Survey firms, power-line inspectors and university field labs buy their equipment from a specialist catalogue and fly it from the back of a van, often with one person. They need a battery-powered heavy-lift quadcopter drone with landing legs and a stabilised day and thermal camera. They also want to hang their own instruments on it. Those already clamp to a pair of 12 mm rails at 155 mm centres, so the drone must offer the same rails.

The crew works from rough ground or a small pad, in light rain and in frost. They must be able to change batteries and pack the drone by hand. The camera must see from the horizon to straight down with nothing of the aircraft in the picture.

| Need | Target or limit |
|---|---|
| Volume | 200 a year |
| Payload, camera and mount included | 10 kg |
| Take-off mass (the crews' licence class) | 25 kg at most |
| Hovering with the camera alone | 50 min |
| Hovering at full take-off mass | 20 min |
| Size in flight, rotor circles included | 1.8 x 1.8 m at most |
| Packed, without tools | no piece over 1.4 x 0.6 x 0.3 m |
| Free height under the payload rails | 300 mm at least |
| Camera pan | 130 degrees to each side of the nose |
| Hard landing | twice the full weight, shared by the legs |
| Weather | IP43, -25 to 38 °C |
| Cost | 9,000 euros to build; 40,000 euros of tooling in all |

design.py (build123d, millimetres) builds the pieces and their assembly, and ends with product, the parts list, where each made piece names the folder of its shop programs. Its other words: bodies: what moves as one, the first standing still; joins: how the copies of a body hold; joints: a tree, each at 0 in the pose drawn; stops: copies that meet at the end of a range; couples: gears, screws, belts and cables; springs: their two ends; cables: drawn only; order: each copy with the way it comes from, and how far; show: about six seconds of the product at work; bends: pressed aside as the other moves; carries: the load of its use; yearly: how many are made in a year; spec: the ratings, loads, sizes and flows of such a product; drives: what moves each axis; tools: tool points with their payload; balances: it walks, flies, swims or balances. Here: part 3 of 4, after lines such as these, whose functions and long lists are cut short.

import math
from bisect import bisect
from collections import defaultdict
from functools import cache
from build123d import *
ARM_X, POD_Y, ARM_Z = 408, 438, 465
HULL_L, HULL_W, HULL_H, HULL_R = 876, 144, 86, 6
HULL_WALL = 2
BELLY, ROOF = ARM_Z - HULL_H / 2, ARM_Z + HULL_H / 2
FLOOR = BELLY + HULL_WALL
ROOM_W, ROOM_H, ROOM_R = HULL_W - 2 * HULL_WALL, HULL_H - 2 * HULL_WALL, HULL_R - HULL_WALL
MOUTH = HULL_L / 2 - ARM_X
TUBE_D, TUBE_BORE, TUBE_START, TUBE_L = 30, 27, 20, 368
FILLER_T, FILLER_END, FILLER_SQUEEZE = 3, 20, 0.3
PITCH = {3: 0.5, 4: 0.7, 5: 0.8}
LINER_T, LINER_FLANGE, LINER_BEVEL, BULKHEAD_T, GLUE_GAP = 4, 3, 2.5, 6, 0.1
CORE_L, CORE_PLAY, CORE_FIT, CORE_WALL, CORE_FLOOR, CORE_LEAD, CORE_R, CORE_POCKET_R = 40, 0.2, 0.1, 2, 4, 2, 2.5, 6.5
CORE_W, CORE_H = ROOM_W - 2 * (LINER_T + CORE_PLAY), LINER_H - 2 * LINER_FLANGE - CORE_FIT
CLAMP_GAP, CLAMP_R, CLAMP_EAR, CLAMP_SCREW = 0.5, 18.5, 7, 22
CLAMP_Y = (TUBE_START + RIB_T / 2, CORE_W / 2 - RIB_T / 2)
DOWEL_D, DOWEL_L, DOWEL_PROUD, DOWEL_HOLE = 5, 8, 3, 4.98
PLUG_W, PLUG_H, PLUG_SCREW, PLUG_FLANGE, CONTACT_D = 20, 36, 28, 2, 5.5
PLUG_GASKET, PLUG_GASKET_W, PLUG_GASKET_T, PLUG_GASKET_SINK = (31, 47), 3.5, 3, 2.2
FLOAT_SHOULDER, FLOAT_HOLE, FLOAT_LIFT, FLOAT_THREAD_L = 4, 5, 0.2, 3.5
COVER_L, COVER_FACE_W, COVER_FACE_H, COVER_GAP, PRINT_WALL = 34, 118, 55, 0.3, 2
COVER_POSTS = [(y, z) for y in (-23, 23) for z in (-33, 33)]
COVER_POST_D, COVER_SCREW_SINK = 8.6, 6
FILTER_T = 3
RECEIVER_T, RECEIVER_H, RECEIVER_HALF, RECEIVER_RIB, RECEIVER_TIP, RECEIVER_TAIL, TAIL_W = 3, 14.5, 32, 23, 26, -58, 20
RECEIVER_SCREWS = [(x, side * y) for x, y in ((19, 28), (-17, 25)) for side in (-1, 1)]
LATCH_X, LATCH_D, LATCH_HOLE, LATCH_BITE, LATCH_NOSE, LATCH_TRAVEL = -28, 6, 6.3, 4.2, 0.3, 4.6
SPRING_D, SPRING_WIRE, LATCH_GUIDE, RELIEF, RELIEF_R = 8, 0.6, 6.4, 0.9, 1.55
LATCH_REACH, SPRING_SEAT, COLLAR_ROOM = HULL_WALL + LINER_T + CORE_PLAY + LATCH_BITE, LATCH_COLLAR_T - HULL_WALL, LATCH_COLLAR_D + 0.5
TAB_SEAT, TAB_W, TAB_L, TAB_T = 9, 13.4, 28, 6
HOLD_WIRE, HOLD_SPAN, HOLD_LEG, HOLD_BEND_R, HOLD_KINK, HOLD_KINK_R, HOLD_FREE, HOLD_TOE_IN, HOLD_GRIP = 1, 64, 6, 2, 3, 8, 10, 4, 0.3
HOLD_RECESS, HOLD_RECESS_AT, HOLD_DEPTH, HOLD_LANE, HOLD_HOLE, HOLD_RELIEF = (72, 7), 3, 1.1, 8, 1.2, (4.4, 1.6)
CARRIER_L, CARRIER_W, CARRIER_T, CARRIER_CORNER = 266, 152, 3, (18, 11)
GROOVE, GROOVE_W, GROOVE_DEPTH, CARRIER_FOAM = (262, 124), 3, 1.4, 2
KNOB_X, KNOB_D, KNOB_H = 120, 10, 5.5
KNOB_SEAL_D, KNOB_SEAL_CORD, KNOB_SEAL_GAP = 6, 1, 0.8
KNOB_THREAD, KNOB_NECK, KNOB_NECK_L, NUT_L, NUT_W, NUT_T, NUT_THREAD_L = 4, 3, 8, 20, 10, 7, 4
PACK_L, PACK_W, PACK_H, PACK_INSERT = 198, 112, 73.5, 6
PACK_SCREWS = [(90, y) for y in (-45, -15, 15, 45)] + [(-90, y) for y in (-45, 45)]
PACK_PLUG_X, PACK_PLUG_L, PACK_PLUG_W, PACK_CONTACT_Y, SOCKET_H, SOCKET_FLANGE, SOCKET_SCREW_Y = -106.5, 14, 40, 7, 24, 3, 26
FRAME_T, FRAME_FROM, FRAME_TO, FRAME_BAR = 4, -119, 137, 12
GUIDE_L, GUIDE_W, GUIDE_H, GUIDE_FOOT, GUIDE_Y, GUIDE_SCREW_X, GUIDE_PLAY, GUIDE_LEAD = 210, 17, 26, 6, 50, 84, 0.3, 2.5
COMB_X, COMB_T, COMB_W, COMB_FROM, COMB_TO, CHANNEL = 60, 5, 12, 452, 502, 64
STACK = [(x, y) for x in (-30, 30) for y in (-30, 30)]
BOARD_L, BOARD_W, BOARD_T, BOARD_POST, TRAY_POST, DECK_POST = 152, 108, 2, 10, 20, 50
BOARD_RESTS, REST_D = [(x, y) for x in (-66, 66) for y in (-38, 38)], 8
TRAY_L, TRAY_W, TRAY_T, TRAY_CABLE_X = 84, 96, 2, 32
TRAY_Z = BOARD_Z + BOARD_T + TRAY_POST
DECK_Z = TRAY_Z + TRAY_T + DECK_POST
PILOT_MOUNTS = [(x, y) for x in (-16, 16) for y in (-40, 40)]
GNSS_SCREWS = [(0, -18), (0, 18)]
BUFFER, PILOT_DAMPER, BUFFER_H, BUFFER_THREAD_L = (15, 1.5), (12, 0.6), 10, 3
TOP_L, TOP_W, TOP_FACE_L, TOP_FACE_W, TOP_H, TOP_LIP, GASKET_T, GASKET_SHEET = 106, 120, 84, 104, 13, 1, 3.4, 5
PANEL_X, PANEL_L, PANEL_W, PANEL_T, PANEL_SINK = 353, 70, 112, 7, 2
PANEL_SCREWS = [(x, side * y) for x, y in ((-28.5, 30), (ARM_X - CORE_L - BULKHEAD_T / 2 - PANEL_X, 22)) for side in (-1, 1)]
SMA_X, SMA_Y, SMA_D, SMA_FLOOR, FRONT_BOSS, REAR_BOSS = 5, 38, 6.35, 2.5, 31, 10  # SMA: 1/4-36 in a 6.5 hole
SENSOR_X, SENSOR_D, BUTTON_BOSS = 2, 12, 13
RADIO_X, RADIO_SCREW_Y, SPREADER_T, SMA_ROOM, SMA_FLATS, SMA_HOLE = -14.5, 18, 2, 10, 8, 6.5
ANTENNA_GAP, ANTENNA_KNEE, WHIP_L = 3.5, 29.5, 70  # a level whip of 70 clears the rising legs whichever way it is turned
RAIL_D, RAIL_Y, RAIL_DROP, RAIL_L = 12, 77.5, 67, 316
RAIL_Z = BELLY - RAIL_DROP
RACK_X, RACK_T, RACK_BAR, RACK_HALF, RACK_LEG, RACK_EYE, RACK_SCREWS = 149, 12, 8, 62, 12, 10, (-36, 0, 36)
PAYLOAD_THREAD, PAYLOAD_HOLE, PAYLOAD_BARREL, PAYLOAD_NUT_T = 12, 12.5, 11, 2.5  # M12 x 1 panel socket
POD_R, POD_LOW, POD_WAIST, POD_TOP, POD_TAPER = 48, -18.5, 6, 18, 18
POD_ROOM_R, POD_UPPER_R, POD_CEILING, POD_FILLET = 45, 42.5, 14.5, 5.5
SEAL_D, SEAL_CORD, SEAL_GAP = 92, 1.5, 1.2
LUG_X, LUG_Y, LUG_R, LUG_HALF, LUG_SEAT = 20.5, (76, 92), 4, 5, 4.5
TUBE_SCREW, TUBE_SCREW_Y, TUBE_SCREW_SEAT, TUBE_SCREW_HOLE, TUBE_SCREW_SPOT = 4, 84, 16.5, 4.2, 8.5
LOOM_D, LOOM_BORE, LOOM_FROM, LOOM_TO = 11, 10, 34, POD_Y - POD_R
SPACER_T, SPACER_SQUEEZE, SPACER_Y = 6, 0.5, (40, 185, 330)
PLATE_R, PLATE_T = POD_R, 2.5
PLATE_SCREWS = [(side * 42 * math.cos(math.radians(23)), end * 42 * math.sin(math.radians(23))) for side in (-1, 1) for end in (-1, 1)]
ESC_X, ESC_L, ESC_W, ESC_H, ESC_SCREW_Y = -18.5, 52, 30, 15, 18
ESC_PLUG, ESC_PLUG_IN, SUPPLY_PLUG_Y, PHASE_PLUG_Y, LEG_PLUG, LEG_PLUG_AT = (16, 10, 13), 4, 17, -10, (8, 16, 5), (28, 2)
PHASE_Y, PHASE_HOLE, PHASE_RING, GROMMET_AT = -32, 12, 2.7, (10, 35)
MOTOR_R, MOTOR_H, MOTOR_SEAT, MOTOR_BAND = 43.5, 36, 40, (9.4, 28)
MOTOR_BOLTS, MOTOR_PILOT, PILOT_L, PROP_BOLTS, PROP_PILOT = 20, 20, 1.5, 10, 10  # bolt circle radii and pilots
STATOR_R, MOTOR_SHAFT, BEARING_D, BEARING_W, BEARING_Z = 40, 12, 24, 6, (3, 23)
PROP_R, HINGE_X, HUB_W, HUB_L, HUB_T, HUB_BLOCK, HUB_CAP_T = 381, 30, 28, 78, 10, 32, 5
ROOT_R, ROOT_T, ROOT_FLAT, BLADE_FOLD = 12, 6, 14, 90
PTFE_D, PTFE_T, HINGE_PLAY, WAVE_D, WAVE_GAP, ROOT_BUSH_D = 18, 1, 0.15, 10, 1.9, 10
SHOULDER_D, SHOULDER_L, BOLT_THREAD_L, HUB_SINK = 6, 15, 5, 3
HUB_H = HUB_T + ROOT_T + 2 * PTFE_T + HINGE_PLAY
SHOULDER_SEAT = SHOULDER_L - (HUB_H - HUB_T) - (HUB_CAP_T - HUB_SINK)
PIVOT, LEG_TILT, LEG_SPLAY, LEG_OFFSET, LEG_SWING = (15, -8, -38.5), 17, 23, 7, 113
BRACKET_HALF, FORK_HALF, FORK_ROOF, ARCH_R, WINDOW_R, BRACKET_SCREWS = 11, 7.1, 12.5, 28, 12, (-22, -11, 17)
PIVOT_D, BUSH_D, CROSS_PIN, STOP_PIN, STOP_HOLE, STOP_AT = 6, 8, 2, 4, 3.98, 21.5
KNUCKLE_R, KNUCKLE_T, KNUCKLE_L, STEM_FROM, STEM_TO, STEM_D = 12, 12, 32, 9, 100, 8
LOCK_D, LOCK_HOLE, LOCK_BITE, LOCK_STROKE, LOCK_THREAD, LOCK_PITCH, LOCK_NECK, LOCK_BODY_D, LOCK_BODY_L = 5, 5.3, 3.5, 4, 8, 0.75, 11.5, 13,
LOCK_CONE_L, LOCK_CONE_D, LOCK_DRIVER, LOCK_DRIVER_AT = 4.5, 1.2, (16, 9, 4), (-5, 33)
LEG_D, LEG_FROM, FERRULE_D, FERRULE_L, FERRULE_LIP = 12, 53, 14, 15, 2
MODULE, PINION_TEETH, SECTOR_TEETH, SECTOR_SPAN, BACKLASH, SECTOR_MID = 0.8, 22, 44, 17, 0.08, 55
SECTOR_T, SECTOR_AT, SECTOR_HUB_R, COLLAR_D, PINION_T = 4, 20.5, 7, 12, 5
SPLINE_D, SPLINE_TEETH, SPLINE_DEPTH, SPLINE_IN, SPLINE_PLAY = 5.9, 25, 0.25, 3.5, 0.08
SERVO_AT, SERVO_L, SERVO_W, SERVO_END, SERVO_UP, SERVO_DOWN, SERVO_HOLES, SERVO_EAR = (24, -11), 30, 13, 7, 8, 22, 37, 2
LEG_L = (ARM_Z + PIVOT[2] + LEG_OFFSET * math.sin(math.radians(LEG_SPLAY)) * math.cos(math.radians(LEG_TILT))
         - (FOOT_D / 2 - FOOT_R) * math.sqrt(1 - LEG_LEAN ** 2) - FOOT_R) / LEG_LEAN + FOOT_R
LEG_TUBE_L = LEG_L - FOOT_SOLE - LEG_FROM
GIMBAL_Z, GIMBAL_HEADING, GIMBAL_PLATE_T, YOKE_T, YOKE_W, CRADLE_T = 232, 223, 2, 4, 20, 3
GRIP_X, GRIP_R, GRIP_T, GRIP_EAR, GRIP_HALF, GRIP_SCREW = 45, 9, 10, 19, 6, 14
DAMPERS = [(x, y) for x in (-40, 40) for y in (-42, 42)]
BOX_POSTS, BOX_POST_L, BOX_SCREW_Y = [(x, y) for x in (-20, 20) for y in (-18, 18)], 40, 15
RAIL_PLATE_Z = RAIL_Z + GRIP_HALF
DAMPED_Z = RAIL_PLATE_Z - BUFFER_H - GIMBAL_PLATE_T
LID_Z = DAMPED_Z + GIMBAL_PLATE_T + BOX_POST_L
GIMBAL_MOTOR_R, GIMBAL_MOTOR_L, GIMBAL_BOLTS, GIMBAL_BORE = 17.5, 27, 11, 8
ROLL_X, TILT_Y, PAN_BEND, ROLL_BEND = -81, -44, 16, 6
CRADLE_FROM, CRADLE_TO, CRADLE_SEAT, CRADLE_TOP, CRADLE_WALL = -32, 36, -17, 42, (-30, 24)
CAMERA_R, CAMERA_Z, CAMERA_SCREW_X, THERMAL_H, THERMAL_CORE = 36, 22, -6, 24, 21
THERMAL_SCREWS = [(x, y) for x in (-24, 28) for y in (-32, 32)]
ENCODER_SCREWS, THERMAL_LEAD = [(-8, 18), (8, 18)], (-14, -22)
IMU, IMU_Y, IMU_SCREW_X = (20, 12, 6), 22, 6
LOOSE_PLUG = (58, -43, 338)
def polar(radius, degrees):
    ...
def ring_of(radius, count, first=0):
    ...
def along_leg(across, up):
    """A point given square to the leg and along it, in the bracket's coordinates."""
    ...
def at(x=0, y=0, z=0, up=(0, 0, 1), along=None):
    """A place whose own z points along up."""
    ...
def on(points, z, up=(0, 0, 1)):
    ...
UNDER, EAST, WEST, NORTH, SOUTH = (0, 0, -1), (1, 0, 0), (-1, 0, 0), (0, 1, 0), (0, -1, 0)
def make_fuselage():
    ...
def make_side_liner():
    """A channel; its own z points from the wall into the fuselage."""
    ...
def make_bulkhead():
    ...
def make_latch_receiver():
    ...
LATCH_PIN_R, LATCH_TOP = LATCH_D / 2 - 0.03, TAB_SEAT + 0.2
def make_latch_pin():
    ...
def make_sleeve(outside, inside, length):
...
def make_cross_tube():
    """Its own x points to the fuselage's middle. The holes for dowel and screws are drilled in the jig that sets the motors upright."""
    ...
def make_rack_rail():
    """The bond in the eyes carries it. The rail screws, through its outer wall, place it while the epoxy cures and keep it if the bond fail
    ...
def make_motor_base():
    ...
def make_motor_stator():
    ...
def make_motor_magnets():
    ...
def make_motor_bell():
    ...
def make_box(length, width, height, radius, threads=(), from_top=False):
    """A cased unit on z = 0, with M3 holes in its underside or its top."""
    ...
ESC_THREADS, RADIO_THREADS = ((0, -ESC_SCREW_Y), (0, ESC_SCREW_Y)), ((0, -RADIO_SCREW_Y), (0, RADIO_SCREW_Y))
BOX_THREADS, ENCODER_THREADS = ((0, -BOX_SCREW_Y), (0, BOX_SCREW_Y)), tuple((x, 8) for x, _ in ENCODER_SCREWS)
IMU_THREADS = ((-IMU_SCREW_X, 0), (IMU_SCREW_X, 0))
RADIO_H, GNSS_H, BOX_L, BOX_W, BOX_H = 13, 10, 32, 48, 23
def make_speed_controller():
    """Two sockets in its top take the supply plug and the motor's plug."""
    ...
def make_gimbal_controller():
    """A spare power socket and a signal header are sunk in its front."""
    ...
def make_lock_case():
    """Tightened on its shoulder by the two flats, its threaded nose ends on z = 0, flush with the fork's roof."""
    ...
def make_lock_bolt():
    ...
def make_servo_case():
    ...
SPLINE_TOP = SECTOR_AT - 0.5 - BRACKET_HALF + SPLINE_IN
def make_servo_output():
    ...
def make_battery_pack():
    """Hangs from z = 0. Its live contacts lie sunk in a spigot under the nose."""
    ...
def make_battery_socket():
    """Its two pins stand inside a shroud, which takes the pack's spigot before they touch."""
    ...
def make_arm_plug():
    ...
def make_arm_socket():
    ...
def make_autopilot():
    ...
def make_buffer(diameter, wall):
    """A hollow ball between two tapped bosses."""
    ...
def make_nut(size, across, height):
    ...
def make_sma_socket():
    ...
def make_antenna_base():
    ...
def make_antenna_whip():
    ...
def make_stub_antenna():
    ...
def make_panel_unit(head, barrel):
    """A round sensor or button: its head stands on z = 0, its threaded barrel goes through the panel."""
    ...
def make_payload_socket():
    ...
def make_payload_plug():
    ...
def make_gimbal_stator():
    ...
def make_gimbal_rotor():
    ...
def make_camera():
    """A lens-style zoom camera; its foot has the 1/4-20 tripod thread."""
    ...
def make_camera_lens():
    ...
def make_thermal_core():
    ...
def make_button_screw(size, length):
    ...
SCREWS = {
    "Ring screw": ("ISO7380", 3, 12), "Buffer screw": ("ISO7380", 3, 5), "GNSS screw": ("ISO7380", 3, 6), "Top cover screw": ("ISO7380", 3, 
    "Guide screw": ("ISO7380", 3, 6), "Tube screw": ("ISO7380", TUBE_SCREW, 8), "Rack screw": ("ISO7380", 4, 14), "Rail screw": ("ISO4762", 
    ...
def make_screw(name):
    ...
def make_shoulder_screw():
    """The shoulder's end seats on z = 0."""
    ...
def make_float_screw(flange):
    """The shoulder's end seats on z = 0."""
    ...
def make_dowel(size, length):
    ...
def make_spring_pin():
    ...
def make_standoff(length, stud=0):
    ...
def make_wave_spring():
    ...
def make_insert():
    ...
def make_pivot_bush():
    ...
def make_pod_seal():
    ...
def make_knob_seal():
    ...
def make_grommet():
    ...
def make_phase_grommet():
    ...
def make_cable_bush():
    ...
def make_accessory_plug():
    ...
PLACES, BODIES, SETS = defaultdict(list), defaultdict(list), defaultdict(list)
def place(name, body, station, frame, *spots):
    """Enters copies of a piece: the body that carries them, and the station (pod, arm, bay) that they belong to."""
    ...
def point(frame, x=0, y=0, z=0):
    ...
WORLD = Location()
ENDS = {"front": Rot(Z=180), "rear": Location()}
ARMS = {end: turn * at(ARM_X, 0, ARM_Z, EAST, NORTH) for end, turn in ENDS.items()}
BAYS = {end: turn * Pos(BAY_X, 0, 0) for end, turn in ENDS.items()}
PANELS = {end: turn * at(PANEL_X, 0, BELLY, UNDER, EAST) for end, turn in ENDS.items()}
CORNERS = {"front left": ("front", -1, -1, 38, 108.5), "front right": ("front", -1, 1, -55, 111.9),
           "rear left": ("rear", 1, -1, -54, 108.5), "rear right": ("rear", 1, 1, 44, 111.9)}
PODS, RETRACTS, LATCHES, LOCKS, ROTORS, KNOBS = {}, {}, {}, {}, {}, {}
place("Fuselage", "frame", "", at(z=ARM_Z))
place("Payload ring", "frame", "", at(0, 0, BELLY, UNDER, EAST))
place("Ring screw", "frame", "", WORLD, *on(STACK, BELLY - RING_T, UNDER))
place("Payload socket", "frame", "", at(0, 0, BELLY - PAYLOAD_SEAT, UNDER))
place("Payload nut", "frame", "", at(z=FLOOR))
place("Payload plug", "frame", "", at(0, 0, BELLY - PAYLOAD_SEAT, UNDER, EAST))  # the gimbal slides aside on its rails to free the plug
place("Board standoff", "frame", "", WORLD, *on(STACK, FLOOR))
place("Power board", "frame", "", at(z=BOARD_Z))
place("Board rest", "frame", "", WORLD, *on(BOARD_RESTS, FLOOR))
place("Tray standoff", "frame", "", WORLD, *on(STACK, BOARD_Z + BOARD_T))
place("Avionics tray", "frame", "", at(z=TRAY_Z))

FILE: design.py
place("Avionics tray", "frame", "deck", at(z=DECK_Z))
place("Deck standoff", "frame", "", WORLD, *on(STACK, TRAY_Z + TRAY_T))
place("Pilot damper", "frame", "pilot", WORLD, *on(PILOT_MOUNTS, TRAY_Z + TRAY_T))
place("Buffer screw", "frame", "under pilot", WORLD, *on(PILOT_MOUNTS, TRAY_Z, UNDER))
place("Buffer screw", "frame", "pilot", WORLD, *on(PILOT_MOUNTS, TRAY_Z + TRAY_T + BUFFER_H + 2))
place("Autopilot", "frame", "", at(z=TRAY_Z + TRAY_T + BUFFER_H))
place("GNSS receiver", "frame", "", at(z=DECK_Z + TRAY_T))
place("GNSS screw", "frame", "", WORLD, *on(GNSS_SCREWS, DECK_Z, UNDER))
place("Cover gasket", "frame", "", at(z=ROOF))
place("Top cover", "frame", "", at(z=ROOF + GASKET_T))
place("Top cover screw", "frame", "", WORLD, *on(STACK, DECK_Z + TRAY_T + 3))
place("Rack rail", "frame", "", WORLD, *[at(-RAIL_L / 2, side * RAIL_Y, RAIL_Z, EAST, (0, side, 0)) for side in (-1, 1)])

for end, turn in ENDS.items():
    arm, bay, panel = ARMS[end], BAYS[end], PANELS[end]
    place("Floor frame", "frame", end, bay * Pos(Z=FLOOR))
    for side in (0, 180):
        guide = bay * Rot(Z=side) * Pos(0, GUIDE_Y, FLOOR + FRAME_T)
        place("Battery guide", "frame", end, guide)
        place("Cable comb", "frame", end, bay * Rot(Z=side), *[at(x, ROOM_W / 2, COMB_FROM, WEST, SOUTH) for x in (-COMB_X, COMB_X)])
        place("Guide screw", "frame", end, guide, *on([(-GUIDE_SCREW_X, 0), (GUIDE_SCREW_X, 0)], GUIDE_FOOT - 3))
    place("Battery socket", "frame", end, bay * Pos(PACK_PLUG_X, 0, FLOOR + FRAME_T))
    place("Socket screw", "frame", end, bay, *on(FRAME_M3[4:6], FLOOR + FRAME_T))
    place("Rack bracket", "frame", end, turn * at(RACK_X, 0, BELLY, EAST, NORTH))
    place("Rack screw", "frame", end, turn, *on([(RACK_X, y) for y in RACK_SCREWS], BELLY - RACK_BAR, UNDER))
    for side in (-1, 1):
        place("Rail screw", "frame", side, at(point(turn, RACK_X)[0], side * (RAIL_Y + RACK_EYE), RAIL_Z, (0, side, 0)))

    place("Battery carrier", f"{end} battery", end, bay * Pos(Z=ROOF))
    place("Carrier gasket", f"{end} battery", end, bay * Pos(Z=ROOF + GROOVE_DEPTH - CARRIER_FOAM))
    place("Battery pack", f"{end} battery", end, bay * Pos(Z=ROOF))
    place("Pack screw", f"{end} battery", end, bay, *on(PACK_SCREWS, ROOF + CARRIER_T))
    for which, side in (("inner", 180), ("outer", 0)):
        name = f"{end} {which} knob"
        knob = KNOBS[name] = bay * Rot(Z=side) * Pos(KNOB_X, 0, ROOF + CARRIER_T)
        place("Carrier knob", name, end, knob)
        place("Knob seal", name, end, knob * Pos(Z=KNOB_SEAL_GAP / 2))
        place("Carrier nut", "frame", end, knob * Pos(Z=-KNOB_L))

    place("Bulkhead", "frame", end, arm * Pos(Z=-CORE_L - BULKHEAD_T))
    place("Arm socket", "frame", end, arm * at(0, 0, -CORE_L - BULKHEAD_T, UNDER, EAST))
    place("Connector screw", "frame", end, arm, *on([(0, -PLUG_SCREW), (0, PLUG_SCREW)], -CORE_L - BULKHEAD_T, UNDER))

    place(f"{end.title()} panel", "frame", end, panel)
    place("Heat spreader", "frame", end, panel)
    place("Panel screw", "frame", end, panel, *on(PANEL_SCREWS, PANEL_T - PANEL_SINK))
    place("Radio", "frame", end, panel * at(RADIO_X, 0, 0, UNDER, EAST))
    place("Radio screw", "frame", end, panel, *on(RADIO_SCREWS, PANEL_T - PANEL_SINK))
    boss = FRONT_BOSS if end == "front" else REAR_BOSS
    place("SMA socket", "frame", end, panel, *on(SMA_AT, boss - SMA_FLOOR))
    place("SMA nut", "frame", end, panel, *on(SMA_AT, boss))
    place("Panel nut", "frame", end, panel * at(SENSOR_X, 0, 0, UNDER, NORTH))

    core = f"{end} arm"
    place("Arm core", core, end, arm)
    place("Tube dowel", core, end, arm, *on([(-CLAMP_Y[1], 0), (CLAMP_Y[1], 0)], DOWEL_SEAT))
    place("Plug gasket", core, end, arm * Pos(Z=PLUG_GASKET_SINK - PLUG_GASKET_T - CORE_L))
    place("Arm plug", core, end, arm * Pos(Z=CORE_FLOOR - CORE_L))
    place("Plug screw", core, end, arm, *on([(0, -PLUG_SCREW), (0, PLUG_SCREW)], CORE_FLOOR - CORE_L + PLUG_FLANGE))
    place("Tube clamp", core, end, arm, *[at(side * x, 0, 0, EAST, (0, 0, 1)) for side in (-1, 1) for x in CLAMP_Y])
    place("Clamp screw", core, end, arm, *on([(side * x, y) for side in (-1, 1) for x in CLAMP_Y for y in (-CLAMP_SCREW, CLAMP_SCREW)], CLAMP_EAR))
    place("Nose cover" if end == "front" else "Tail cover", core, end, arm * Pos(Z=MOUTH + COVER_GAP))
    place("Cover insert", core, end, arm, *on(COVER_POSTS, -CLAMP_GAP, UNDER))
    place("End cover screw", core, end, arm, *on(COVER_POSTS, COVER_SCREW_SINK - CORE_L, UNDER))

place("Vent filter", "front arm", "front", ARMS["front"] * Pos(Z=MOUTH + COVER_GAP + 2 - FILTER_T))
place("Rangefinder", "frame", "front", PANELS["front"] * Pos(SENSOR_X, 0, PANEL_T))
place("Arming button", "frame", "rear", PANELS["rear"] * Pos(SENSOR_X, 0, BUTTON_BOSS))
place("Stub antenna", "frame", "", at(PANEL_X + SMA_X, -SMA_Y, BELLY - REAR_BOSS - ANTENNA_GAP, UNDER))
for k, (x, y, boss, heading) in enumerate(((-1, 1, FRONT_BOSS, 141), (-1, -1, FRONT_BOSS, 254), (1, 1, REAR_BOSS, 281))):
    foot = Pos(x * (PANEL_X + SMA_X), y * SMA_Y, BELLY - boss - ANTENNA_GAP) * Rot(Z=heading) * Rot(X=180)
    place("Antenna base", "frame", k, foot)
    place("Antenna whip", "frame", k, foot * Pos(Z=ANTENNA_KNEE) * Rot(Y=90))

PINION_AT = along_leg(*SERVO_AT)
MESH = math.degrees(math.atan2(PINION_AT[1], PINION_AT[0]))
PINION_PHASE = MESH + 180 + 180 / PINION_TEETH - (SECTOR_MID - MESH) * SECTOR_TEETH / PINION_TEETH

for corner, (end, sx, sy, heading, rise) in CORNERS.items():
    core, hand = f"{end} arm", sx * sy
    wall = LATCHES[corner] = at(sx * ARM_X, sy * HULL_W / 2, ARM_Z, (0, sy, 0), (sx, 0, 0))
    place("Side liner", "frame", corner, wall * at(0, 0, -HULL_WALL, UNDER, EAST))
    place("Latch receiver", "frame", corner, wall)
    place("Receiver screw", "frame", corner, wall, *on(RECEIVER_SCREWS, RECEIVER_T))
    place("Latch spring", "frame", corner, wall * Pos(LATCH_X, 0, SPRING_SEAT))
    place("Latch pin", f"{corner} latch", corner, wall * Pos(LATCH_X, 0, 0))
    place("Latch tab", f"{corner} latch", corner, wall * Pos(LATCH_X, 0, LATCH_TOP))
    place("Hold-open wire", core, corner, wall * Pos(LATCH_X, 0, (CORE_W - HULL_W + HOLD_WIRE) / 2 - HOLD_DEPTH))

    pod = PODS[corner] = Pos(sx * ARM_X, sy * POD_Y, ARM_Z) * Rot(Z=0 if sy > 0 else 180)

    def handed(points):
        return [(hand * x, y) for x, y in points]

    place("Cross tube", core, corner, at(sx * ARM_X, sy * TUBE_START, ARM_Z, (0, sy, 0), (-sx, 0, 0)))
    place("Slot filler", core, corner, wall * Pos(Z=-FILLER_T))
    place("Motor pod", core, corner, pod)
    place("Pinch screw", core, corner, pod, *on([(x, -y) for x in (-LUG_X, LUG_X) for y in LUG_Y], LUG_SEAT))
    place("Tube screw", core, corner, pod, *[at(0, -TUBE_SCREW_Y, side * TUBE_SCREW_SEAT, (0, 0, side)) for side in (-1, 1)])
    place("Tube insert", core, corner, pod * at(0, -TUBE_SCREW_Y, 0, NORTH, EAST))
    place("Loom sleeve", core, corner, pod * at(0, LOOM_FROM - POD_Y, 0, NORTH))
    place("Loom spacer", core, corner, pod, *[at(0, y - POD_Y, 0, NORTH) for y in SPACER_Y])
    place("Pod seal", core, corner, pod * Pos(Z=POD_LOW + SEAL_GAP / 2))
    place("Pod plate", core, corner, pod * Pos(Z=POD_LOW - PLATE_T / 2) * Rot(Y=0 if hand > 0 else 180))
    place("Plate screw", core, corner, pod, *on(PLATE_SCREWS, POD_LOW - PLATE_T, UNDER))
    place("Grommet", core, corner, pod, *on(handed([GROMMET_AT]), POD_LOW - PLATE_T / 2))
    place("Phase grommet", core, corner, pod * Pos(0, PHASE_Y, POD_CEILING))
    place("Speed controller", core, corner, pod * Pos(hand * ESC_X, 0, POD_LOW))
    place("Pod plug", core, corner, pod * Pos(hand * ESC_X, SUPPLY_PLUG_Y, POD_LOW + ESC_H - ESC_PLUG_IN))
    place("Phase plug", core, corner, pod * Pos(hand * ESC_X, PHASE_PLUG_Y, POD_LOW + ESC_H - ESC_PLUG_IN))
    place("Leg plug", core, corner, pod, *on(handed([LEG_PLUG_AT]), POD_LOW))
    place("Lock driver", core, corner, pod, *on(handed([LOCK_DRIVER_AT]), POD_LOW))
    place("Controller screw", core, corner, pod, *on(handed(ESC_SCREWS), POD_LOW - PLATE_T, UNDER))
    place("Bracket screw", core, corner, pod, *on(handed(BRACKET_BOLTS), POD_LOW))

    motor = pod * Pos(Z=POD_TOP)
    place("Motor base", core, corner, motor)
    place("Motor stator", core, corner, motor)
    place("Motor bearing", core, corner, motor, *[Pos(Z=z) for z in BEARING_Z])
    place("Motor screw", core, corner, pod, *on(ring_of(MOTOR_BOLTS, 4, 45), POD_CEILING, UNDER))
    rotor, spin = f"{corner} rotor", Pos(sx * ARM_X, sy * POD_Y, ARM_Z + POD_TOP) * Rot(Z=heading)
    hub = ROTORS[corner] = spin * Pos(Z=MOTOR_SEAT)
    place("Motor bell", rotor, corner, spin)
    place("Motor magnet ring", rotor, corner, spin)
    place("Propeller hub", rotor, corner, hub)
    place("Hub cap", rotor, corner, hub * Pos(Z=HUB_H))
    place("Hub screw", rotor, corner, hub, *on(HUB_BOLTS, HUB_H + HUB_CAP_T - HUB_SINK))
    for k in (1, 2):
        hinge = hub * Rot(Z=180 * (k - 1)) * Pos(HINGE_X, 0, HUB_T)
        place("Blade bolt", rotor, corner, hinge * Pos(Z=-SHOULDER_SEAT))
        place("Wave spring", rotor, corner, hinge * Pos(Z=HINGE_PLAY - WAVE_GAP))
        root = hinge * Pos(Z=HINGE_PLAY + PTFE_T + ROOT_T / 2)
        place("Blade washer", rotor, (corner, "under"), root * Pos(Z=-ROOT_T / 2 - PTFE_T))
        place("Blade washer", rotor, (corner, "over"), root * Pos(Z=ROOT_T / 2))
        place("Blade CW" if hand > 0 else "Blade CCW", f"{corner} blade {k}", corner, root)
        place("Root bush", f"{corner} blade {k}", corner, root * Pos(Z=-ROOT_BUSH_L / 2))

    # In a retract's frame the gears lie at z = -hand
    retract = RETRACTS[corner] = pod * at(hand * PIVOT[0], *PIVOT[1:], (math.cos(math.radians(LEG_TILT)), 0, hand * math.sin(math.radians(LEG_TILT))), NORTH)
    leg, gears, shin = f"{corner} leg", (0, 0, -hand), retract * Rot(Z=LEG_SPLAY)
    place("Retract bracket A" if hand > 0 else "Retract bracket B", core, corner, retract)
    for side in (-1, 1):
        place("Pivot bush", core, (corner, side), retract * at(0, 0, side * FORK_HALF, (0, 0, -side)))
    lock = LOCKS[corner] = retract * at(0, FORK_ROOF, 0, NORTH)
    place("Leg lock case", core, corner, lock)
    place("Leg lock bolt", f"{corner} lock", corner, lock)
    place("Leg servo case", core, corner, shin * at(*SERVO_AT, -hand * BRACKET_HALF, gears, NORTH))
    place("Servo screw", core, corner, retract, *on(SERVO_SCREWS, -hand * (BRACKET_HALF + SERVO_EAR), gears))
    output = retract * at(*PINION_AT, -hand * BRACKET_HALF, gears, (*polar(1, PINION_PHASE), 0))
    place("Leg servo output", f"{corner} pinion", corner, output)
    place("Servo pinion", f"{corner} pinion", corner, output * Pos(Z=SPLINE_TOP - SPLINE_IN))
    place("Pinion screw", f"{corner} pinion", corner, output * Pos(Z=SPLINE_TOP - SPLINE_IN + PINION_T))
    place("Sector shaft", leg, corner, retract * at(up=gears, along=(*polar(1, SECTOR_MID), 0)))
    place("Leg knuckle", leg, corner, shin)
    place("Cross pin", leg, corner, shin * at(up=CROSS_PIN_WAY))
    place("Stop pin", leg, corner, shin * Pos(LEG_OFFSET, -STOP_AT, -BRACKET_HALF))
    place("Leg stem", leg, corner, shin * at(LEG_OFFSET, -STEM_FROM, 0, SOUTH, (0, 0, 1)))
    place("Leg ferrule", leg, corner, shin * at(LEG_OFFSET, FERRULE_LIP + 1 - LEG_FROM, 0, SOUTH))
    place("Leg tube", leg, corner, shin * at(LEG_OFFSET, -LEG_FROM, 0, SOUTH))
    place("Foot", leg, corner, shin * at(LEG_OFFSET, -LEG_L, 0, NORTH))

GIMBAL = Pos(Z=GIMBAL_Z) * Rot(Z=GIMBAL_HEADING)
for side in (-1, 1):
    place("Rail clamp", "frame", side, WORLD, *[at(x, side * RAIL_Y, RAIL_Z, (-side, 0, 0), (0, -side, 0)) for x in (-GRIP_X, GRIP_X)])
place("Rail plate", "frame", "", at(z=RAIL_PLATE_Z))
place("Rail clamp screw", "frame", "", WORLD, *on(GRIP_SCREWS, RAIL_PLATE_Z + GIMBAL_PLATE_T))
place("Rubber buffer", "frame", "gimbal", WORLD, *on(DAMPERS, RAIL_PLATE_Z - BUFFER_H))
place("Buffer screw", "frame", "gimbal", WORLD, *on(DAMPERS, RAIL_PLATE_Z + GIMBAL_PLATE_T))
place("Buffer screw", "frame", "under gimbal", WORLD, *on(DAMPERS, DAMPED_Z, UNDER))
place("Damped plate", "frame", "", at(z=DAMPED_Z))
place("Gimbal standoff", "frame", "", WORLD, *on(BOX_POSTS, DAMPED_Z + GIMBAL_PLATE_T))
place("Gimbal screw", "frame", "under posts", WORLD, *on(BOX_POSTS, DAMPED_Z, UNDER))
place("Gimbal screw", "frame", "posts", WORLD, *on(BOX_POSTS, LID_Z + GIMBAL_PLATE_T))
place("Gimbal screw", "frame", "box", WORLD, *on(BOX_THREADS, LID_Z + GIMBAL_PLATE_T))
place("Gimbal screw", "frame", "pan", WORLD, *on(GIMBAL_SCREWS, DAMPED_Z + GIMBAL_PLATE_T))
place("Gimbal lid", "frame", "", at(z=LID_Z))
place("Gimbal controller", "frame", "", at(z=LID_Z - BOX_H))
# Axis: the body of its stator, that motor's place, its rotor's place, and what its rotor's screws go through
GIMBAL_AXES = {"pan": ("frame", at(0, 0, DAMPED_Z, UNDER, NORTH), GIMBAL * at(0, 0, DAMPED_Z - GIMBAL_Z, UNDER, EAST), YOKE_T),
               "roll": ("pan", GIMBAL * at(ROLL_X - GIMBAL_MOTOR_L, 0, 0, EAST, UNDER), GIMBAL * at(ROLL_X - GIMBAL_MOTOR_L, 0, 0, EAST, NORTH), YOKE_T),
               "tilt": ("roll", GIMBAL * at(0, TILT_Y - GIMBAL_MOTOR_L, 0, NORTH, EAST), GIMBAL * at(0, TILT_Y - GIMBAL_MOTOR_L, 0, NORTH, (0, 0, 1)), CRADLE_T)}
for axis, (carrier, stator, rotor, through) in GIMBAL_AXES.items():
    place("Gimbal stator", carrier, axis, stator)
    place("Gimbal rotor", axis, axis, rotor)
    place("Yoke screw", axis, axis, rotor, *on(ring_of(GIMBAL_BOLTS, 3), GIMBAL_MOTOR_L + through))
    place("Cable bush", axis, axis, rotor * Pos(Z=GIMBAL_MOTOR_L + through))
    if carrier != "frame":
        place("Yoke screw", carrier, f"{axis} stator", stator, *on(ring_of(GIMBAL_BOLTS, 3), -YOKE_T, UNDER))
place("Cable bush", "frame", "damped", at(z=DAMPED_Z + GIMBAL_PLATE_T))
place("Cable bush", "tilt", "cradle", GIMBAL, at(0, -TILT_Y - CRADLE_T, 0, SOUTH), at(*THERMAL_LEAD, CRADLE_SEAT))
place("Accessory plug", "frame", "", Pos(*LOOSE_PLUG) * Rot(Z=-50))  # unused, it hangs on its lead
place("Pan arm", "pan", "", GIMBAL * at(-PAN_ARM[0], 0, PAN_ARM[1], UNDER, EAST))
place("Roll arm", "roll", "", GIMBAL * at(-ROLL_ARM[0], -ROLL_ARM[1], 0, NORTH, EAST))
place("Camera cradle", "tilt", "", GIMBAL)
place("Camera IMU", "tilt", "", GIMBAL * Pos(0, IMU_Y, CRADLE_SEAT - CRADLE_T - IMU[2]))
place("Gimbal screw", "tilt", "imu", GIMBAL * Pos(0, IMU_Y), *on(IMU_THREADS, CRADLE_SEAT))
place("Camera", "tilt", "", GIMBAL * Pos(Z=CAMERA_Z))
place("Camera lens", "tilt", "", GIMBAL * at(45, 0, CAMERA_Z, EAST))
place("Tripod screw", "tilt", "", GIMBAL * at(CAMERA_SCREW_X, 0, CRADLE_SEAT - CRADLE_T, UNDER))
THERMAL_Z = CRADLE_SEAT - CRADLE_T - THERMAL_H
place("Thermal housing", "tilt", "", GIMBAL * Pos(Z=THERMAL_Z))
place("Thermal core", "tilt", "", GIMBAL * at(THERMAL_FRONT, 0, THERMAL_Z + PRINT_WALL + THERMAL_CORE / 2, EAST, NORTH))
place("Housing screw", "tilt", "", GIMBAL, *on(THERMAL_SCREWS, CRADLE_SEAT - CRADLE_T - 5, UNDER))
place("Video encoder", "tilt", "", GIMBAL * at(0, -TILT_Y, ENCODER_SCREWS[0][1] - 8, NORTH, WEST))
place("Gimbal screw", "tilt", "encoder", GIMBAL, *[at(x, -TILT_Y - CRADLE_T, z, SOUTH) for x, z in ENCODER_SCREWS])

if __name__ == "__main__":
    assembly = Compound(children=[
        *[spot * make_fuselage() for spot in PLACES["Fuselage"]],  # Fuselage
        *[spot * make_side_liner() for spot in PLACES["Side liner"]],  # Side liner
        *[spot * make_bulkhead() for spot in PLACES["Bulkhead"]],  # Bulkhead
        *[spot * make_latch_receiver() for spot in PLACES["Latch receiver"]],  # Latch receiver
        *[spot * make_latch_pin() for spot in PLACES["Latch pin"]],  # Latch pin
        *[spot * make_latch_spring() for spot in PLACES["Latch spring"]],  # Latch spring
        *[spot * make_latch_tab() for spot in PLACES["Latch tab"]],  # Latch tab
        *[spot * make_floor_frame() for spot in PLACES["Floor frame"]],  # Floor frame
        *[spot * make_battery_guide() for spot in PLACES["Battery guide"]],  # Battery guide
        *[spot * make_battery_carrier() for spot in PLACES["Battery carrier"]],  # Battery carrier
        *[spot * make_carrier_gasket() for spot in PLACES["Carrier gasket"]],  # Carrier gasket
        *[spot * make_cable_comb() for spot in PLACES["Cable comb"]],  # Cable comb
        *[spot * make_heat_spreader() for spot in PLACES["Heat spreader"]],  # Heat spreader
        *[spot * make_vent_filter() for spot in PLACES["Vent filter"]],  # Vent filter
        *[spot * make_carrier_knob() for spot in PLACES["Carrier knob"]],  # Carrier knob
        *[spot * make_carrier_nut() for spot in PLACES["Carrier nut"]],  # Carrier nut
        *[spot * make_power_board() for spot in PLACES["Power board"]],  # Power board
        *[spot * make_avionics_tray() for spot in PLACES["Avionics tray"]],  # Avionics tray
        *[spot * make_top_cover() for spot in PLACES["Top cover"]],  # Top cover
        *[spot * make_cover_gasket() for spot in PLACES["Cover gasket"]],  # Cover gasket
        *[spot * make_front_panel() for spot in PLACES["Front panel"]],  # Front panel
        *[spot * make_rear_panel() for spot in PLACES["Rear panel"]],  # Rear panel
        *[spot * make_payload_ring() for spot in PLACES["Payload ring"]],  # Payload ring
        *[spot * make_rack_bracket() for spot in PLACES["Rack bracket"]],  # Rack bracket
        *[spot * make_arm_core() for spot in PLACES["Arm core"]],  # Arm core
        *[spot * make_tube_clamp() for spot in PLACES["Tube clamp"]],  # Tube clamp
        *[spot * make_nose_cover() for spot in PLACES["Nose cover"]],  # Nose cover
        *[spot * make_tail_cover() for spot in PLACES["Tail cover"]],  # Tail cover
        *[spot * make_motor_pod() for spot in PLACES["Motor pod"]],  # Motor pod
        *[spot * make_pod_plate() for spot in PLACES["Pod plate"]],  # Pod plate
        *[spot * make_bracket_a() for spot in PLACES["Retract bracket A"]],  # Retract bracket A
        *[spot * make_bracket_b() for spot in PLACES["Retract bracket B"]],  # Retract bracket B
        *[spot * make_leg_knuckle() for spot in PLACES["Leg knuckle"]],  # Leg knuckle
        *[spot * make_sector_shaft() for spot in PLACES["Sector shaft"]],  # Sector shaft
        *[spot * make_servo_pinion() for spot in PLACES["Servo pinion"]],  # Servo pinion
        *[spot * make_leg_stem() for spot in PLACES["Leg stem"]],  # Leg stem
        *[spot * make_leg_ferrule() for spot in PLACES["Leg ferrule"]],  # Leg ferrule
        *[spot * make_foot() for spot in PLACES["Foot"]],  # Foot
        *[spot * make_propeller_hub() for spot in PLACES["Propeller hub"]],  # Propeller hub
        *[spot * make_hub_cap() for spot in PLACES["Hub cap"]],  # Hub cap
        *[spot * make_blade_ccw() for spot in PLACES["Blade CCW"]],  # Blade CCW
        *[spot * make_blade_cw() for spot in PLACES["Blade CW"]],  # Blade CW
        *[spot * make_rail_clamp() for spot in PLACES["Rail clamp"]],  # Rail clamp
        *[spot * make_rail_plate() for spot in PLACES["Rail plate"]],  # Rail plate
        *[spot * make_damped_plate() for spot in PLACES["Damped plate"]],  # Damped plate
        *[spot * make_gimbal_lid() for spot in PLACES["Gimbal lid"]],  # Gimbal lid
        *[spot * make_pan_arm() for spot in PLACES["Pan arm"]],  # Pan arm
        *[spot * make_roll_arm() for spot in PLACES["Roll arm"]],  # Roll arm
        *[spot * make_camera_cradle() for spot in PLACES["Camera cradle"]],  # Camera cradle
        *[spot * make_thermal_housing() for spot in PLACES["Thermal housing"]],  # Thermal housing
        *[spot * make_plug_gasket() for spot in PLACES["Plug gasket"]],  # Plug gasket
        *[spot * make_slot_filler() for spot in PLACES["Slot filler"]],  # Slot filler
        *[spot * make_root_bush() for spot in PLACES["Root bush"]],  # Root bush
        *[spot * make_tube_insert() for spot in PLACES["Tube insert"]],  # Tube insert
        *[spot * make_loom_spacer() for spot in PLACES["Loom spacer"]],  # Loom spacer
        *[spot * make_hold_open_wire() for spot in PLACES["Hold-open wire"]],  # Hold-open wire
        *[spot * make_sleeve(LOOM_D, LOOM_BORE, LOOM_TO - LOOM_FROM) for spot in PLACES["Loom sleeve"]],  # Loom sleeve
        *[spot * make_cross_tube() for spot in PLACES["Cross tube"]],  # Cross tube
        *[spot * make_sleeve(LEG_D, STEM_D, LEG_TUBE_L) for spot in PLACES["Leg tube"]],  # Leg tube
        *[spot * make_rack_rail() for spot in PLACES["Rack rail"]],  # Rack rail
        *[spot * make_motor_base() for spot in PLACES["Motor base"]],  # Motor base
        *[spot * make_motor_stator() for spot in PLACES["Motor stator"]],  # Motor stator

        *[spot * make_sleeve(BEARING_D, MOTOR_SHAFT, BEARING_W) for spot in PLACES["Motor bearing"]],  # Motor bearing
        *[spot * make_motor_bell() for spot in PLACES["Motor bell"]],  # Motor bell
        *[spot * make_motor_magnets() for spot in PLACES["Motor magnet ring"]],  # Motor magnet ring
        *[spot * make_speed_controller() for spot in PLACES["Speed controller"]],  # Speed controller
        *[spot * make_box(*ESC_PLUG, 2) for spot in PLACES["Pod plug"]],  # Pod plug
        *[spot * make_box(*ESC_PLUG, 2) for spot in PLACES["Phase plug"]],  # Phase plug
        *[spot * make_box(*LEG_PLUG, 1) for spot in PLACES["Leg plug"]],  # Leg plug
        *[spot * make_box(*LOCK_DRIVER, 1) for spot in PLACES["Lock driver"]],  # Lock driver
        *[spot * make_servo_case() for spot in PLACES["Leg servo case"]],  # Leg servo case
        *[spot * make_servo_output() for spot in PLACES["Leg servo output"]],  # Leg servo output
        *[spot * make_lock_case() for spot in PLACES["Leg lock case"]],  # Leg lock case
        *[spot * make_lock_bolt() for spot in PLACES["Leg lock bolt"]],  # Leg lock bolt
        *[spot * make_battery_pack() for spot in PLACES["Battery pack"]],  # Battery pack
        *[spot * make_battery_socket() for spot in PLACES["Battery socket"]],  # Battery socket
        *[spot * make_arm_plug() for spot in PLACES["Arm plug"]],  # Arm plug
        *[spot * make_arm_socket() for spot in PLACES["Arm socket"]],  # Arm socket
        *[spot * make_autopilot() for spot in PLACES["Autopilot"]],  # Autopilot
        *[spot * make_box(46, 46, GNSS_H, 8, tuple(GNSS_SCREWS)) for spot in PLACES["GNSS receiver"]],  # GNSS receiver
        *[spot * make_box(17, 56, RADIO_H, 2, RADIO_THREADS) for spot in PLACES["Radio"]],  # Radio
        *[spot * make_sma_socket() for spot in PLACES["SMA socket"]],  # SMA socket
        *[spot * make_nut(SMA_D, 8, 2) for spot in PLACES["SMA nut"]],  # SMA nut
        *[spot * make_antenna_base() for spot in PLACES["Antenna base"]],  # Antenna base
        *[spot * make_antenna_whip() for spot in PLACES["Antenna whip"]],  # Antenna whip
        *[spot * make_stub_antenna() for spot in PLACES["Stub antenna"]],  # Stub antenna
        *[spot * make_panel_unit(13, PANEL_T + 6) for spot in PLACES["Rangefinder"]],  # Rangefinder
        *[spot * make_panel_unit(2, BUTTON_BOSS + 6) for spot in PLACES["Arming button"]],  # Arming button
        *[spot * make_nut(SENSOR_D, 14, 2) for spot in PLACES["Panel nut"]],  # Panel nut
        *[spot * make_payload_socket() for spot in PLACES["Payload socket"]],  # Payload socket
        *[spot * make_nut(PAYLOAD_THREAD, 17, PAYLOAD_NUT_T) for spot in PLACES["Payload nut"]],  # Payload nut
        *[spot * make_payload_plug() for spot in PLACES["Payload plug"]],  # Payload plug
        *[spot * make_gimbal_controller() for spot in PLACES["Gimbal controller"]],  # Gimbal controller
        *[spot * make_gimbal_stator() for spot in PLACES["Gimbal stator"]],  # Gimbal stator
        *[spot * make_gimbal_rotor() for spot in PLACES["Gimbal rotor"]],  # Gimbal rotor
        *[spot * make_camera() for spot in PLACES["Camera"]],  # Camera
        *[spot * make_camera_lens() for spot in PLACES["Camera lens"]],  # Camera lens
        *[spot * make_thermal_core() for spot in PLACES["Thermal core"]],  # Thermal core
        *[spot * make_box(26, 26, 18, 3, ENCODER_THREADS) for spot in PLACES["Video encoder"]],  # Video encoder
        *[spot * make_box(*IMU, 2, IMU_THREADS, True) for spot in PLACES["Camera IMU"]],  # Camera IMU
        *[spot * make_buffer(*BUFFER) for spot in PLACES["Rubber buffer"]],  # Rubber buffer
        *[spot * make_buffer(*PILOT_DAMPER) for spot in PLACES["Pilot damper"]],  # Pilot damper
        *[spot * make_pivot_bush() for spot in PLACES["Pivot bush"]],  # Pivot bush
        *[spot * make_pod_seal() for spot in PLACES["Pod seal"]],  # Pod seal
        *[spot * make_grommet() for spot in PLACES["Grommet"]],  # Grommet
        *[spot * make_phase_grommet() for spot in PLACES["Phase grommet"]],  # Phase grommet
        *[spot * make_knob_seal() for spot in PLACES["Knob seal"]],  # Knob seal
        *[spot * make_cable_bush() for spot in PLACES["Cable bush"]],  # Cable bush
        *[spot * make_accessory_plug() for spot in PLACES["Accessory plug"]],  # Accessory plug
        *[spot * make_sleeve(PTFE_D, 6.4, PTFE_T) for spot in PLACES["Blade washer"]],  # Blade washer
        *[spot * make_wave_spring() for spot in PLACES["Wave spring"]],  # Wave spring
        *[spot * make_insert() for spot in PLACES["Cover insert"]],  # Cover insert
        *[spot * make_shoulder_screw() for spot in PLACES["Blade bolt"]],  # Blade bolt
        *[spot * make_spring_pin() for spot in PLACES["Cross pin"]],  # Cross pin
        *[spot * make_dowel(STOP_PIN, 2 * BRACKET_HALF) for spot in PLACES["Stop pin"]],  # Stop pin
        *[spot * make_dowel(DOWEL_D, DOWEL_L) for spot in PLACES["Tube dowel"]],  # Tube dowel
        *[spot * make_sleeve(REST_D, 4, BOARD_POST) for spot in PLACES["Board rest"]],  # Board rest
        *[spot * make_standoff(BOARD_POST) for spot in PLACES["Board standoff"]],  # Board standoff
        *[spot * make_standoff(TRAY_POST, 6) for spot in PLACES["Tray standoff"]],  # Tray standoff
        *[spot * make_standoff(DECK_POST, 6) for spot in PLACES["Deck standoff"]],  # Deck standoff
        *[spot * make_standoff(BOX_POST_L) for spot in PLACES["Gimbal standoff"]],  # Gimbal standoff
        *[spot * make_button_screw(6.35, 8) for spot in PLACES["Tripod screw"]],  # Tripod screw
        *[spot * make_screw("Ring screw") for spot in PLACES["Ring screw"]],  # Ring screw
        *[spot * make_screw("Buffer screw") for spot in PLACES["Buffer screw"]],  # Buffer screw
        *[spot * make_screw("GNSS screw") for spot in PLACES["GNSS screw"]],  # GNSS screw
        *[spot * make_screw("Top cover screw") for spot in PLACES["Top cover screw"]],  # Top cover screw
        *[spot * make_screw("Guide screw") for spot in PLACES["Guide screw"]],  # Guide screw
        *[spot * make_float_screw(SOCKET_FLANGE) for spot in PLACES["Socket screw"]],  # Socket screw
        *[spot * make_screw("Rack screw") for spot in PLACES["Rack screw"]],  # Rack screw
        *[spot * make_screw("Rail screw") for spot in PLACES["Rail screw"]],  # Rail screw
        *[spot * make_screw("Pack screw") for spot in PLACES["Pack screw"]],  # Pack screw
        *[spot * make_float_screw(PLUG_FLANGE) for spot in PLACES["Connector screw"]],  # Connector screw
        *[spot * make_screw("Panel screw") for spot in PLACES["Panel screw"]],  # Panel screw
        *[spot * make_screw("Radio screw") for spot in PLACES["Radio screw"]],  # Radio screw
        *[spot * make_screw("Plug screw") for spot in PLACES["Plug screw"]],  # Plug screw
        *[spot * make_screw("Clamp screw") for spot in PLACES["Clamp screw"]],  # Clamp screw
        *[spot * make_screw("End cover screw") for spot in PLACES["End cover screw"]],  # End cover screw
        *[spot * make_screw("Receiver screw") for spot in PLACES["Receiver screw"]],  # Receiver screw
        *[spot * make_screw("Pinch screw") for spot in PLACES["Pinch screw"]],  # Pinch screw
        *[spot * make_screw("Tube screw") for spot in PLACES["Tube screw"]],  # Tube screw
        *[spot * make_screw("Plate screw") for spot in PLACES["Plate screw"]],  # Plate screw
        *[spot * make_screw("Controller screw") for spot in PLACES["Controller screw"]],  # Controller screw
        *[spot * make_screw("Bracket screw") for spot in PLACES["Bracket screw"]],  # Bracket screw
        *[spot * make_screw("Motor screw") for spot in PLACES["Motor screw"]],  # Motor screw
        *[spot * make_screw("Hub screw") for spot in PLACES["Hub screw"]],  # Hub screw
        *[spot * make_screw("Servo screw") for spot in PLACES["Servo screw"]],  # Servo screw
        *[spot * make_screw("Pinion screw") for spot in PLACES["Pinion screw"]],  # Pinion screw
        *[spot * make_screw("Rail clamp screw") for spot in PLACES["Rail clamp screw"]],  # Rail clamp screw
        *[spot * make_screw("Gimbal screw") for spot in PLACES["Gimbal screw"]],  # Gimbal screw
        *[spot * make_screw("Yoke screw") for spot in PLACES["Yoke screw"]],  # Yoke screw
        *[spot * make_screw("Housing screw") for spot in PLACES["Housing screw"]],  # Housing screw
    ])


# ---------------------------------------------------------------- pieces

ALLOY, STRONG, SHEET, LAMINATE = "aluminium 6061-T6", "aluminium 7075-T6", "aluminium 5052-H32", "phenolic laminate"
BLACK, FLAKE, PLASTIC, CARBON = "black anodised", "blackened steel", "#232427 plastic", "#2e2f31 plastic"
MADE = {
    "Fuselage": (LAMINATE, CARBON), "Side liner": (ALLOY, BLACK), "Bulkhead": (ALLOY, BLACK), "Latch receiver": (ALLOY, BLACK),
    "Latch pin": ("stainless steel 303", "stainless steel"), "Latch spring": ("stainless steel 304", "stainless steel"), "Latch tab": (ALLOY, BLACK),
    "Floor frame": (ALLOY, BLACK), "Battery guide": ("acetal (POM)", "white plastic"), "Battery carrier": (LAMINATE, CARBON),
    "Carrier knob": (STRONG, BLACK), "Carrier nut": ("brass C360", "brass"), "Power board": ("FR4", "green plastic"), "Avionics tray": (LAMINATE, CARBON),
    "Top cover": ("ASA", PLASTIC), "Cover gasket": ("foam", "black rubber"), "Front panel": ("ASA", PLASTIC), "Rear panel": ("ASA", PLASTIC),
    "Payload ring": (ALLOY, BLACK), "Rack bracket": (ALLOY, BLACK), "Arm core": (ALLOY, BLACK), "Tube clamp": (STRONG, BLACK),
    "Nose cover": ("ASA", PLASTIC), "Tail cover": ("ASA", PLASTIC), "Motor pod": (ALLOY, BLACK), "Pod plate": (STRONG, BLACK),
    "Retract bracket A": (STRONG, BLACK), "Retract bracket B": (STRONG, BLACK), "Leg knuckle": (STRONG, BLACK), "Sector shaft": (STRONG, BLACK),
    "Servo pinion": ("steel C45", FLAKE), "Leg stem": ("alloy steel 42CrMo4", FLAKE), "Leg ferrule": (ALLOY, BLACK),
    "Foot": ("rubber EPDM", "black rubber"), "Propeller hub": (STRONG, BLACK), "Hub cap": (STRONG, BLACK),
    "Blade CCW": ("PPS-GF40", "#38383b plastic"), "Blade CW": ("PPS-GF40", "#38383b plastic"), "Rail clamp": (ALLOY, BLACK),
    "Rail plate": (ALLOY, BLACK), "Damped plate": (ALLOY, BLACK), "Gimbal lid": (ALLOY, BLACK), "Pan arm": (SHEET, BLACK),
    "Roll arm": (SHEET, BLACK), "Camera cradle": (SHEET, BLACK), "Thermal housing": ("ASA", PLASTIC), "Carrier gasket": ("foam", "black rubber"),
    "Cable comb": ("ASA", PLASTIC), "Heat spreader": (ALLOY, BLACK), "Vent filter": ("foam", "black rubber"),
    "Plug gasket": ("foam", "black rubber"), "Slot filler": ("foam", "black rubber"), "Root bush": ("phosphor bronze", "bronze"),
    "Tube insert": (STRONG, BLACK), "Loom spacer": ("foam", "black rubber"), "Hold-open wire": ("stainless spring steel 301", "stainless steel")}


def thread(male, size, start, end, spots=((0, 0),), pitch=None):
    return [{"male": male, "d": size, "pitch": pitch or PITCH[size], "from": [x, y, start], "to": [x, y, end]} for x, y in spots]


def bought(name, material, finish, grams, threads=()):
    return {"bought": name, "material": material, "finish": finish, "grams": grams, **({"threads": list(threads)} if threads else {})}


def float_screw(flange):
    return bought(f"shoulder screw {FLOAT_SHOULDER} x {flange + FLOAT_LIFT:g}, M3 x {FLOAT_THREAD_L}, low head, with nylon patch", "stainless steel A2", "stainless steel", 1.1,
                  thread(True, 3, 0, -FLOAT_THREAD_L))


def damper(size, stiffness, grams):
    return bought(f"hollow silicone ball damper {size[0]} x {BUFFER_H}, M3, two tapped holes, {stiffness} N/mm", "silicone rubber and aluminium", "black rubber", grams,
                  thread(False, 3, 0, BUFFER_THREAD_L) + thread(False, 3, BUFFER_H, BUFFER_H - BUFFER_THREAD_L))


def standoff(length, stud=0):
    depth = min(length / 2 + 1, 7) if length > 14 else length / 2
    return bought(f"aluminium hexagon standoff M3 x {length}" + (f" + {stud}, male-female" if stud else ", female-female"), "aluminium", "aluminium", round(0.06 * length, 1),
                  thread(False, 3, length, length - depth) + (thread(True, 3, 0, -stud) if stud else thread(False, 3, 0, depth)))


MOTOR = "brushless outrunner motor 8018, 100 KV, 44.4 V, 60 A, 3 N m at 38 C, 36 slots, 42 poles"
SERVO = "servo 30 x 13, steel gears, with potentiometer, 270 deg, 7.4 V, 1.1 N m"
LOCK = (f"solenoid shot bolt {LOCK_D} mm, stroke {LOCK_STROKE}, sprung out, with position switch, soft-iron armature, 400 turns, 2.6 ohms, "
        f"2 N at 2 A pull-in, 0.5 A to hold, nose M{LOCK_THREAD} x {LOCK_PITCH} with nylon patch")
GIMBAL_MOTOR = "brushless gimbal motor 2912, 12 V, hollow shaft, with bearings and magnetic encoder"
WHIP, ZOOM, SMA, SMA_PITCH = "hinged whip antenna 2.4 GHz, SMA", "lens-style zoom camera 20 MP, 5 V", "SMA bulkhead socket with nut", 0.706
pieces = {name: {"folder": name.lower().replace(" ", "_").replace("-", "_"), "material": material, "finish": finish} for name, (material, finish) in MADE.items()}
pieces["Latch pin"]["threads"] = thread(True, 4, LATCH_TOP + RELIEF, LATCH_TOP + TAB_T)
pieces["Latch tab"]["threads"] = thread(False, 4, 0, TAB_T)
pieces["Hold-open wire"]["flexible"] = True
pieces["Carrier knob"]["threads"] = thread(True, KNOB_THREAD, -KNOB_NECK_L, -KNOB_L)
pieces["Carrier nut"]["threads"] = thread(False, KNOB_THREAD, 0, NUT_THREAD_L)
pieces["Battery carrier"]["threads"] = thread(False, KNOB_THREAD, 0, CARRIER_T, [(-KNOB_X, 0), (KNOB_X, 0)])
pieces.update({name: {"bought": f"{standard} M{size}x{length} with nylon patch" + " and a seal under the head" * (name in ("Top cover screw", "Pack screw", "Motor screw")),
                      "finish": "stainless steel" if name in ("Plate screw", "Rail screw") else "blackened steel",
                      "material": "stainless steel A2"} for name, (standard, size, length) in SCREWS.items()})
pieces.update({
    "Cross tube": bought(f"roll-wrapped carbon fibre tube 30 x 27, {TUBE_L} long", "carbon fibre", "#48484b plastic", 76),
    "Loom sleeve": bought(f"braided PET cable sleeving {LOOM_BORE} mm, {LOOM_TO - LOOM_FROM} long", "PET", "black plastic", 3),
    "Leg tube": bought(f"roll-wrapped carbon fibre tube 12 x 8, {LEG_TUBE_L:.0f} long", "carbon fibre", CARBON, 42),
    "Rack rail": bought(f"roll-wrapped carbon fibre tube 12 x 9, {RAIL_L} long", "carbon fibre", CARBON, 24),
    "Motor base": bought(MOTOR, "aluminium 7075", "aluminium", 54, thread(False, 4, 0, 8, ring_of(MOTOR_BOLTS, 4, 45))),
    "Motor stator": bought(MOTOR, "copper on silicon steel", "copper", 208),
    "Motor bearing": bought(MOTOR, "bearing steel", "steel", 11),
    "Motor bell": bought(MOTOR, "aluminium and steel", "aluminium", 61, thread(False, 3, MOTOR_SEAT, MOTOR_SEAT - BELL_THREAD_L, HUB_BOLTS)),
    "Motor magnet ring": bought(MOTOR, "neodymium in steel", "#232325 paint", 85),
    "Speed controller": bought("potted brushless speed controller 12S 60 A, sensorless, opto-isolated input, two sockets", "aluminium", BLACK, 58, thread(False, 3, 0, 5, ESC_THREADS)),
    "Pod plug": bought("latching plug, 2 x 60 A and 2 signal contacts, keyed", "PA6 and gilt copper", "yellow plastic", 4),
    "Phase plug": bought("latching plug, 3 x 60 A, keyed", "PA6 and gilt copper", "black plastic", 4),
    "Leg plug": bought("latching inline plug and socket, 6 poles, 3 A, keyed", "PA6", "white plastic", 1),
    "Lock driver": bought("potted peak-and-hold coil driver, 7.4 V, 2 A for 0.2 s then 0.5 A, 3.3 V input with pull-down, flyback diode", "epoxy", "black plastic", 1.5),
    "Leg lock case": bought(LOCK, "steel and copper", "steel", 15, thread(True, LOCK_THREAD, 0, LOCK_NECK, pitch=LOCK_PITCH)),
    "Leg lock bolt": bought(LOCK, "hardened stainless steel 420", "stainless steel", 4),
    "Leg servo case": bought(SERVO, "aluminium", BLACK, 30),
    "Leg servo output": bought(SERVO, "steel", "steel", 2, thread(False, 3, SPLINE_TOP, SPLINE_TOP - 6)),
    "Battery pack": bought("high-energy lithium polymer battery 12S 44.4 V 16 Ah, 237 Wh/kg, with protection board, fuse, thermistor and sunk contacts", "lithium cells in PC case", "dark grey plastic", 3000,
                           thread(False, 3, 0, -PACK_INSERT, PACK_SCREWS)),
    "Battery socket": bought("anti-spark battery socket, floating, 2 shrouded 7 mm pins, 150 A, keyed", "PA6 and gilt copper", "yellow plastic", 24),
    "Arm plug": bought("blind-mate plug, 2 x 90 A and 16 signal contacts, keyed", "PA6 and gilt copper", "black plastic", 20),
    "Arm socket": bought("blind-mate socket, floating, 2 x 90 A and 16 signal contacts, keyed", "PA6 and gilt copper", "black plastic", 20),
    "Autopilot": bought("autopilot module on carrier, three IMUs, barometer, 2 x 5 V", "aluminium and ABS", "orange plastic", 73),
    "GNSS receiver": bought("RTK GNSS receiver with patch antenna and compass, 5 V", "ABS", "grey plastic", 36, thread(False, 3, 0, 5, GNSS_SCREWS)),
    "Radio": bought("radio modem, 7.4 V 3 W, serial and Ethernet, two antenna ports", "aluminium", "aluminium", 22, thread(False, 3, 0, 5, RADIO_THREADS)),
    "SMA socket": bought(SMA, "brass", "gold", 3, thread(True, SMA_D, 0, 11, pitch=SMA_PITCH)),
    "SMA nut": bought("SMA nut 1/4-36", "brass", "gold", 0.5, thread(False, SMA_D, 0, 2, pitch=SMA_PITCH)),
    "Antenna base": bought(WHIP, "TPU and brass", "black plastic", 5, thread(False, SMA_D, 0, 6, pitch=SMA_PITCH)),
    "Antenna whip": bought(WHIP, "TPU", "black plastic", 5),
    "Stub antenna": bought("stub antenna 900 MHz, SMA", "TPU and brass", "black plastic", 7, thread(False, SMA_D, 0, 6, pitch=SMA_PITCH)),
    "Rangefinder": bought("laser rangefinder M12, 5 V", "aluminium", "dark grey plastic", 10, thread(True, SENSOR_D, 0, -PANEL_T - 6, pitch=0.75)),
    "Arming button": bought("panel push button 12 mm, latching, two poles, IP67, 2 A", "aluminium", BLACK, 6, thread(True, SENSOR_D, 0, -BUTTON_BOSS - 6, pitch=0.75)),
    "Panel nut": bought("panel nut M12 x 0.75", "stainless steel", "stainless steel", 1, thread(False, SENSOR_D, 0, 2, pitch=0.75)),
    "Payload socket": bought("circular panel socket M12 x 1, push-pull, 12 poles, 1.5 A each, keyed", "aluminium", "aluminium", 7, thread(True, PAYLOAD_THREAD, 0, -PAYLOAD_BARREL, pitch=1)),
    "Payload nut": bought("panel nut M12 x 1", "nickel-plated brass", "steel", 3, thread(False, PAYLOAD_THREAD, 0, PAYLOAD_NUT_T, pitch=1)),
    "Payload plug": bought("circular push-pull plug, 12 poles, 1.5 A each, angled, keyed", "PA6", "black plastic", 8),
    "Gimbal controller": bought("three-axis gimbal controller, 12 V 2 A, serial commands, 5 V for the cameras", "aluminium", BLACK, 45, thread(False, 3, BOX_H, BOX_H - 5, BOX_THREADS)),
    "Gimbal stator": bought(GIMBAL_MOTOR, "aluminium and copper", BLACK, 42, thread(False, 3, 0, 5.5, ring_of(GIMBAL_BOLTS, 3))),
    "Gimbal rotor": bought(GIMBAL_MOTOR, "aluminium and steel", BLACK, 28, thread(False, 3, GIMBAL_MOTOR_L, GIMBAL_MOTOR_L - 5.7, ring_of(GIMBAL_BOLTS, 3))),
    "Camera": bought(ZOOM, "PC-ABS and glass", "black plastic", 190,
                     thread(False, 6.35, CRADLE_SEAT - CAMERA_Z, CRADLE_SEAT - CAMERA_Z + 6.5, [(CAMERA_SCREW_X, 0)], 1.27)),
    "Camera lens": bought(ZOOM, "glass", "#27505c plastic", 1),
    "Thermal core": bought("thermal camera core 640 x 512, 5 V", "aluminium and germanium", "grey plastic", 20),
    "Video encoder": bought("video encoder, HDMI and USB in, Ethernet out, 5 V", "aluminium", BLACK, 16, thread(False, 3, 0, 5, ENCODER_THREADS)),
    "Camera IMU": bought("gimbal IMU module, gyro and accelerometer, CAN, 5 V", "aluminium", BLACK, 3, thread(False, 3, IMU[2], IMU[2] - 5, IMU_THREADS)),
    "Rubber buffer": damper(BUFFER, 3, 1.2), "Pilot damper": damper(PILOT_DAMPER, 0.3, 0.6),
    "Pivot bush": bought("flanged plain bush 6 x 8 x 4, flange 12, bronze-backed PTFE, 250 MPa static", "bronze with ptfe lining", "bronze", 1),
    "Pod seal": {"bought": f"ORING {SEAL_D}x{SEAL_CORD}", "material": "rubber EPDM", "finish": "black rubber"},
    "Grommet": bought("rubber grommet for a 6 mm hole, 6 x 4, 2.5 mm panel", "rubber EPDM", "black rubber", 0.2),
    "Phase grommet": bought("sealing grommet for a 12 mm hole, three 3 mm leads, 3.5 mm panel", "rubber EPDM", "black rubber", 0.7),
    "Knob seal": {"bought": f"ORING {KNOB_SEAL_D}x{KNOB_SEAL_CORD}", "material": "rubber EPDM", "finish": "black rubber"},
    "Cable bush": bought("rubber cable grommet for an 8 mm hole, 8 x 5, one flange", "rubber EPDM", "black rubber", 0.2),
    "Accessory plug": bought("latching wire plug, 8 poles at 1.25 mm, keyed", "PA6", "black plastic", 0.3),
    "Blade washer": bought(f"ptfe washer M6, glass-filled, 6.4 x {PTFE_D} x {PTFE_T}", "ptfe", "dark grey plastic", 0.5),
    "Cover insert": {"bought": "INSERT M3x6"},
    "Blade bolt": bought(f"precision shoulder screw 6 x {SHOULDER_L}, M5 x {BOLT_THREAD_L}, with nylon patch", "stainless steel A4", "blackened steel", 6, thread(True, 5, 0, -BOLT_THREAD_L)),
    "Wave spring": bought(f"crest-to-crest wave spring 7 x 10, free height 4, 45 N at {WAVE_GAP}", "stainless spring steel", "stainless steel", 0.2),
    "Cross pin": {**bought("slotted spring pin ISO 8752 2 x 16, heavy duty, 2.82 kN", "spring steel", "oiled spring steel", 0.24), "flexible": True},
    "Stop pin": bought(f"hardened dowel pin {STOP_PIN} m6 x {2 * BRACKET_HALF}, martensitic stainless, ISO 8734", "hardened stainless steel 420", "stainless steel", 2.2),
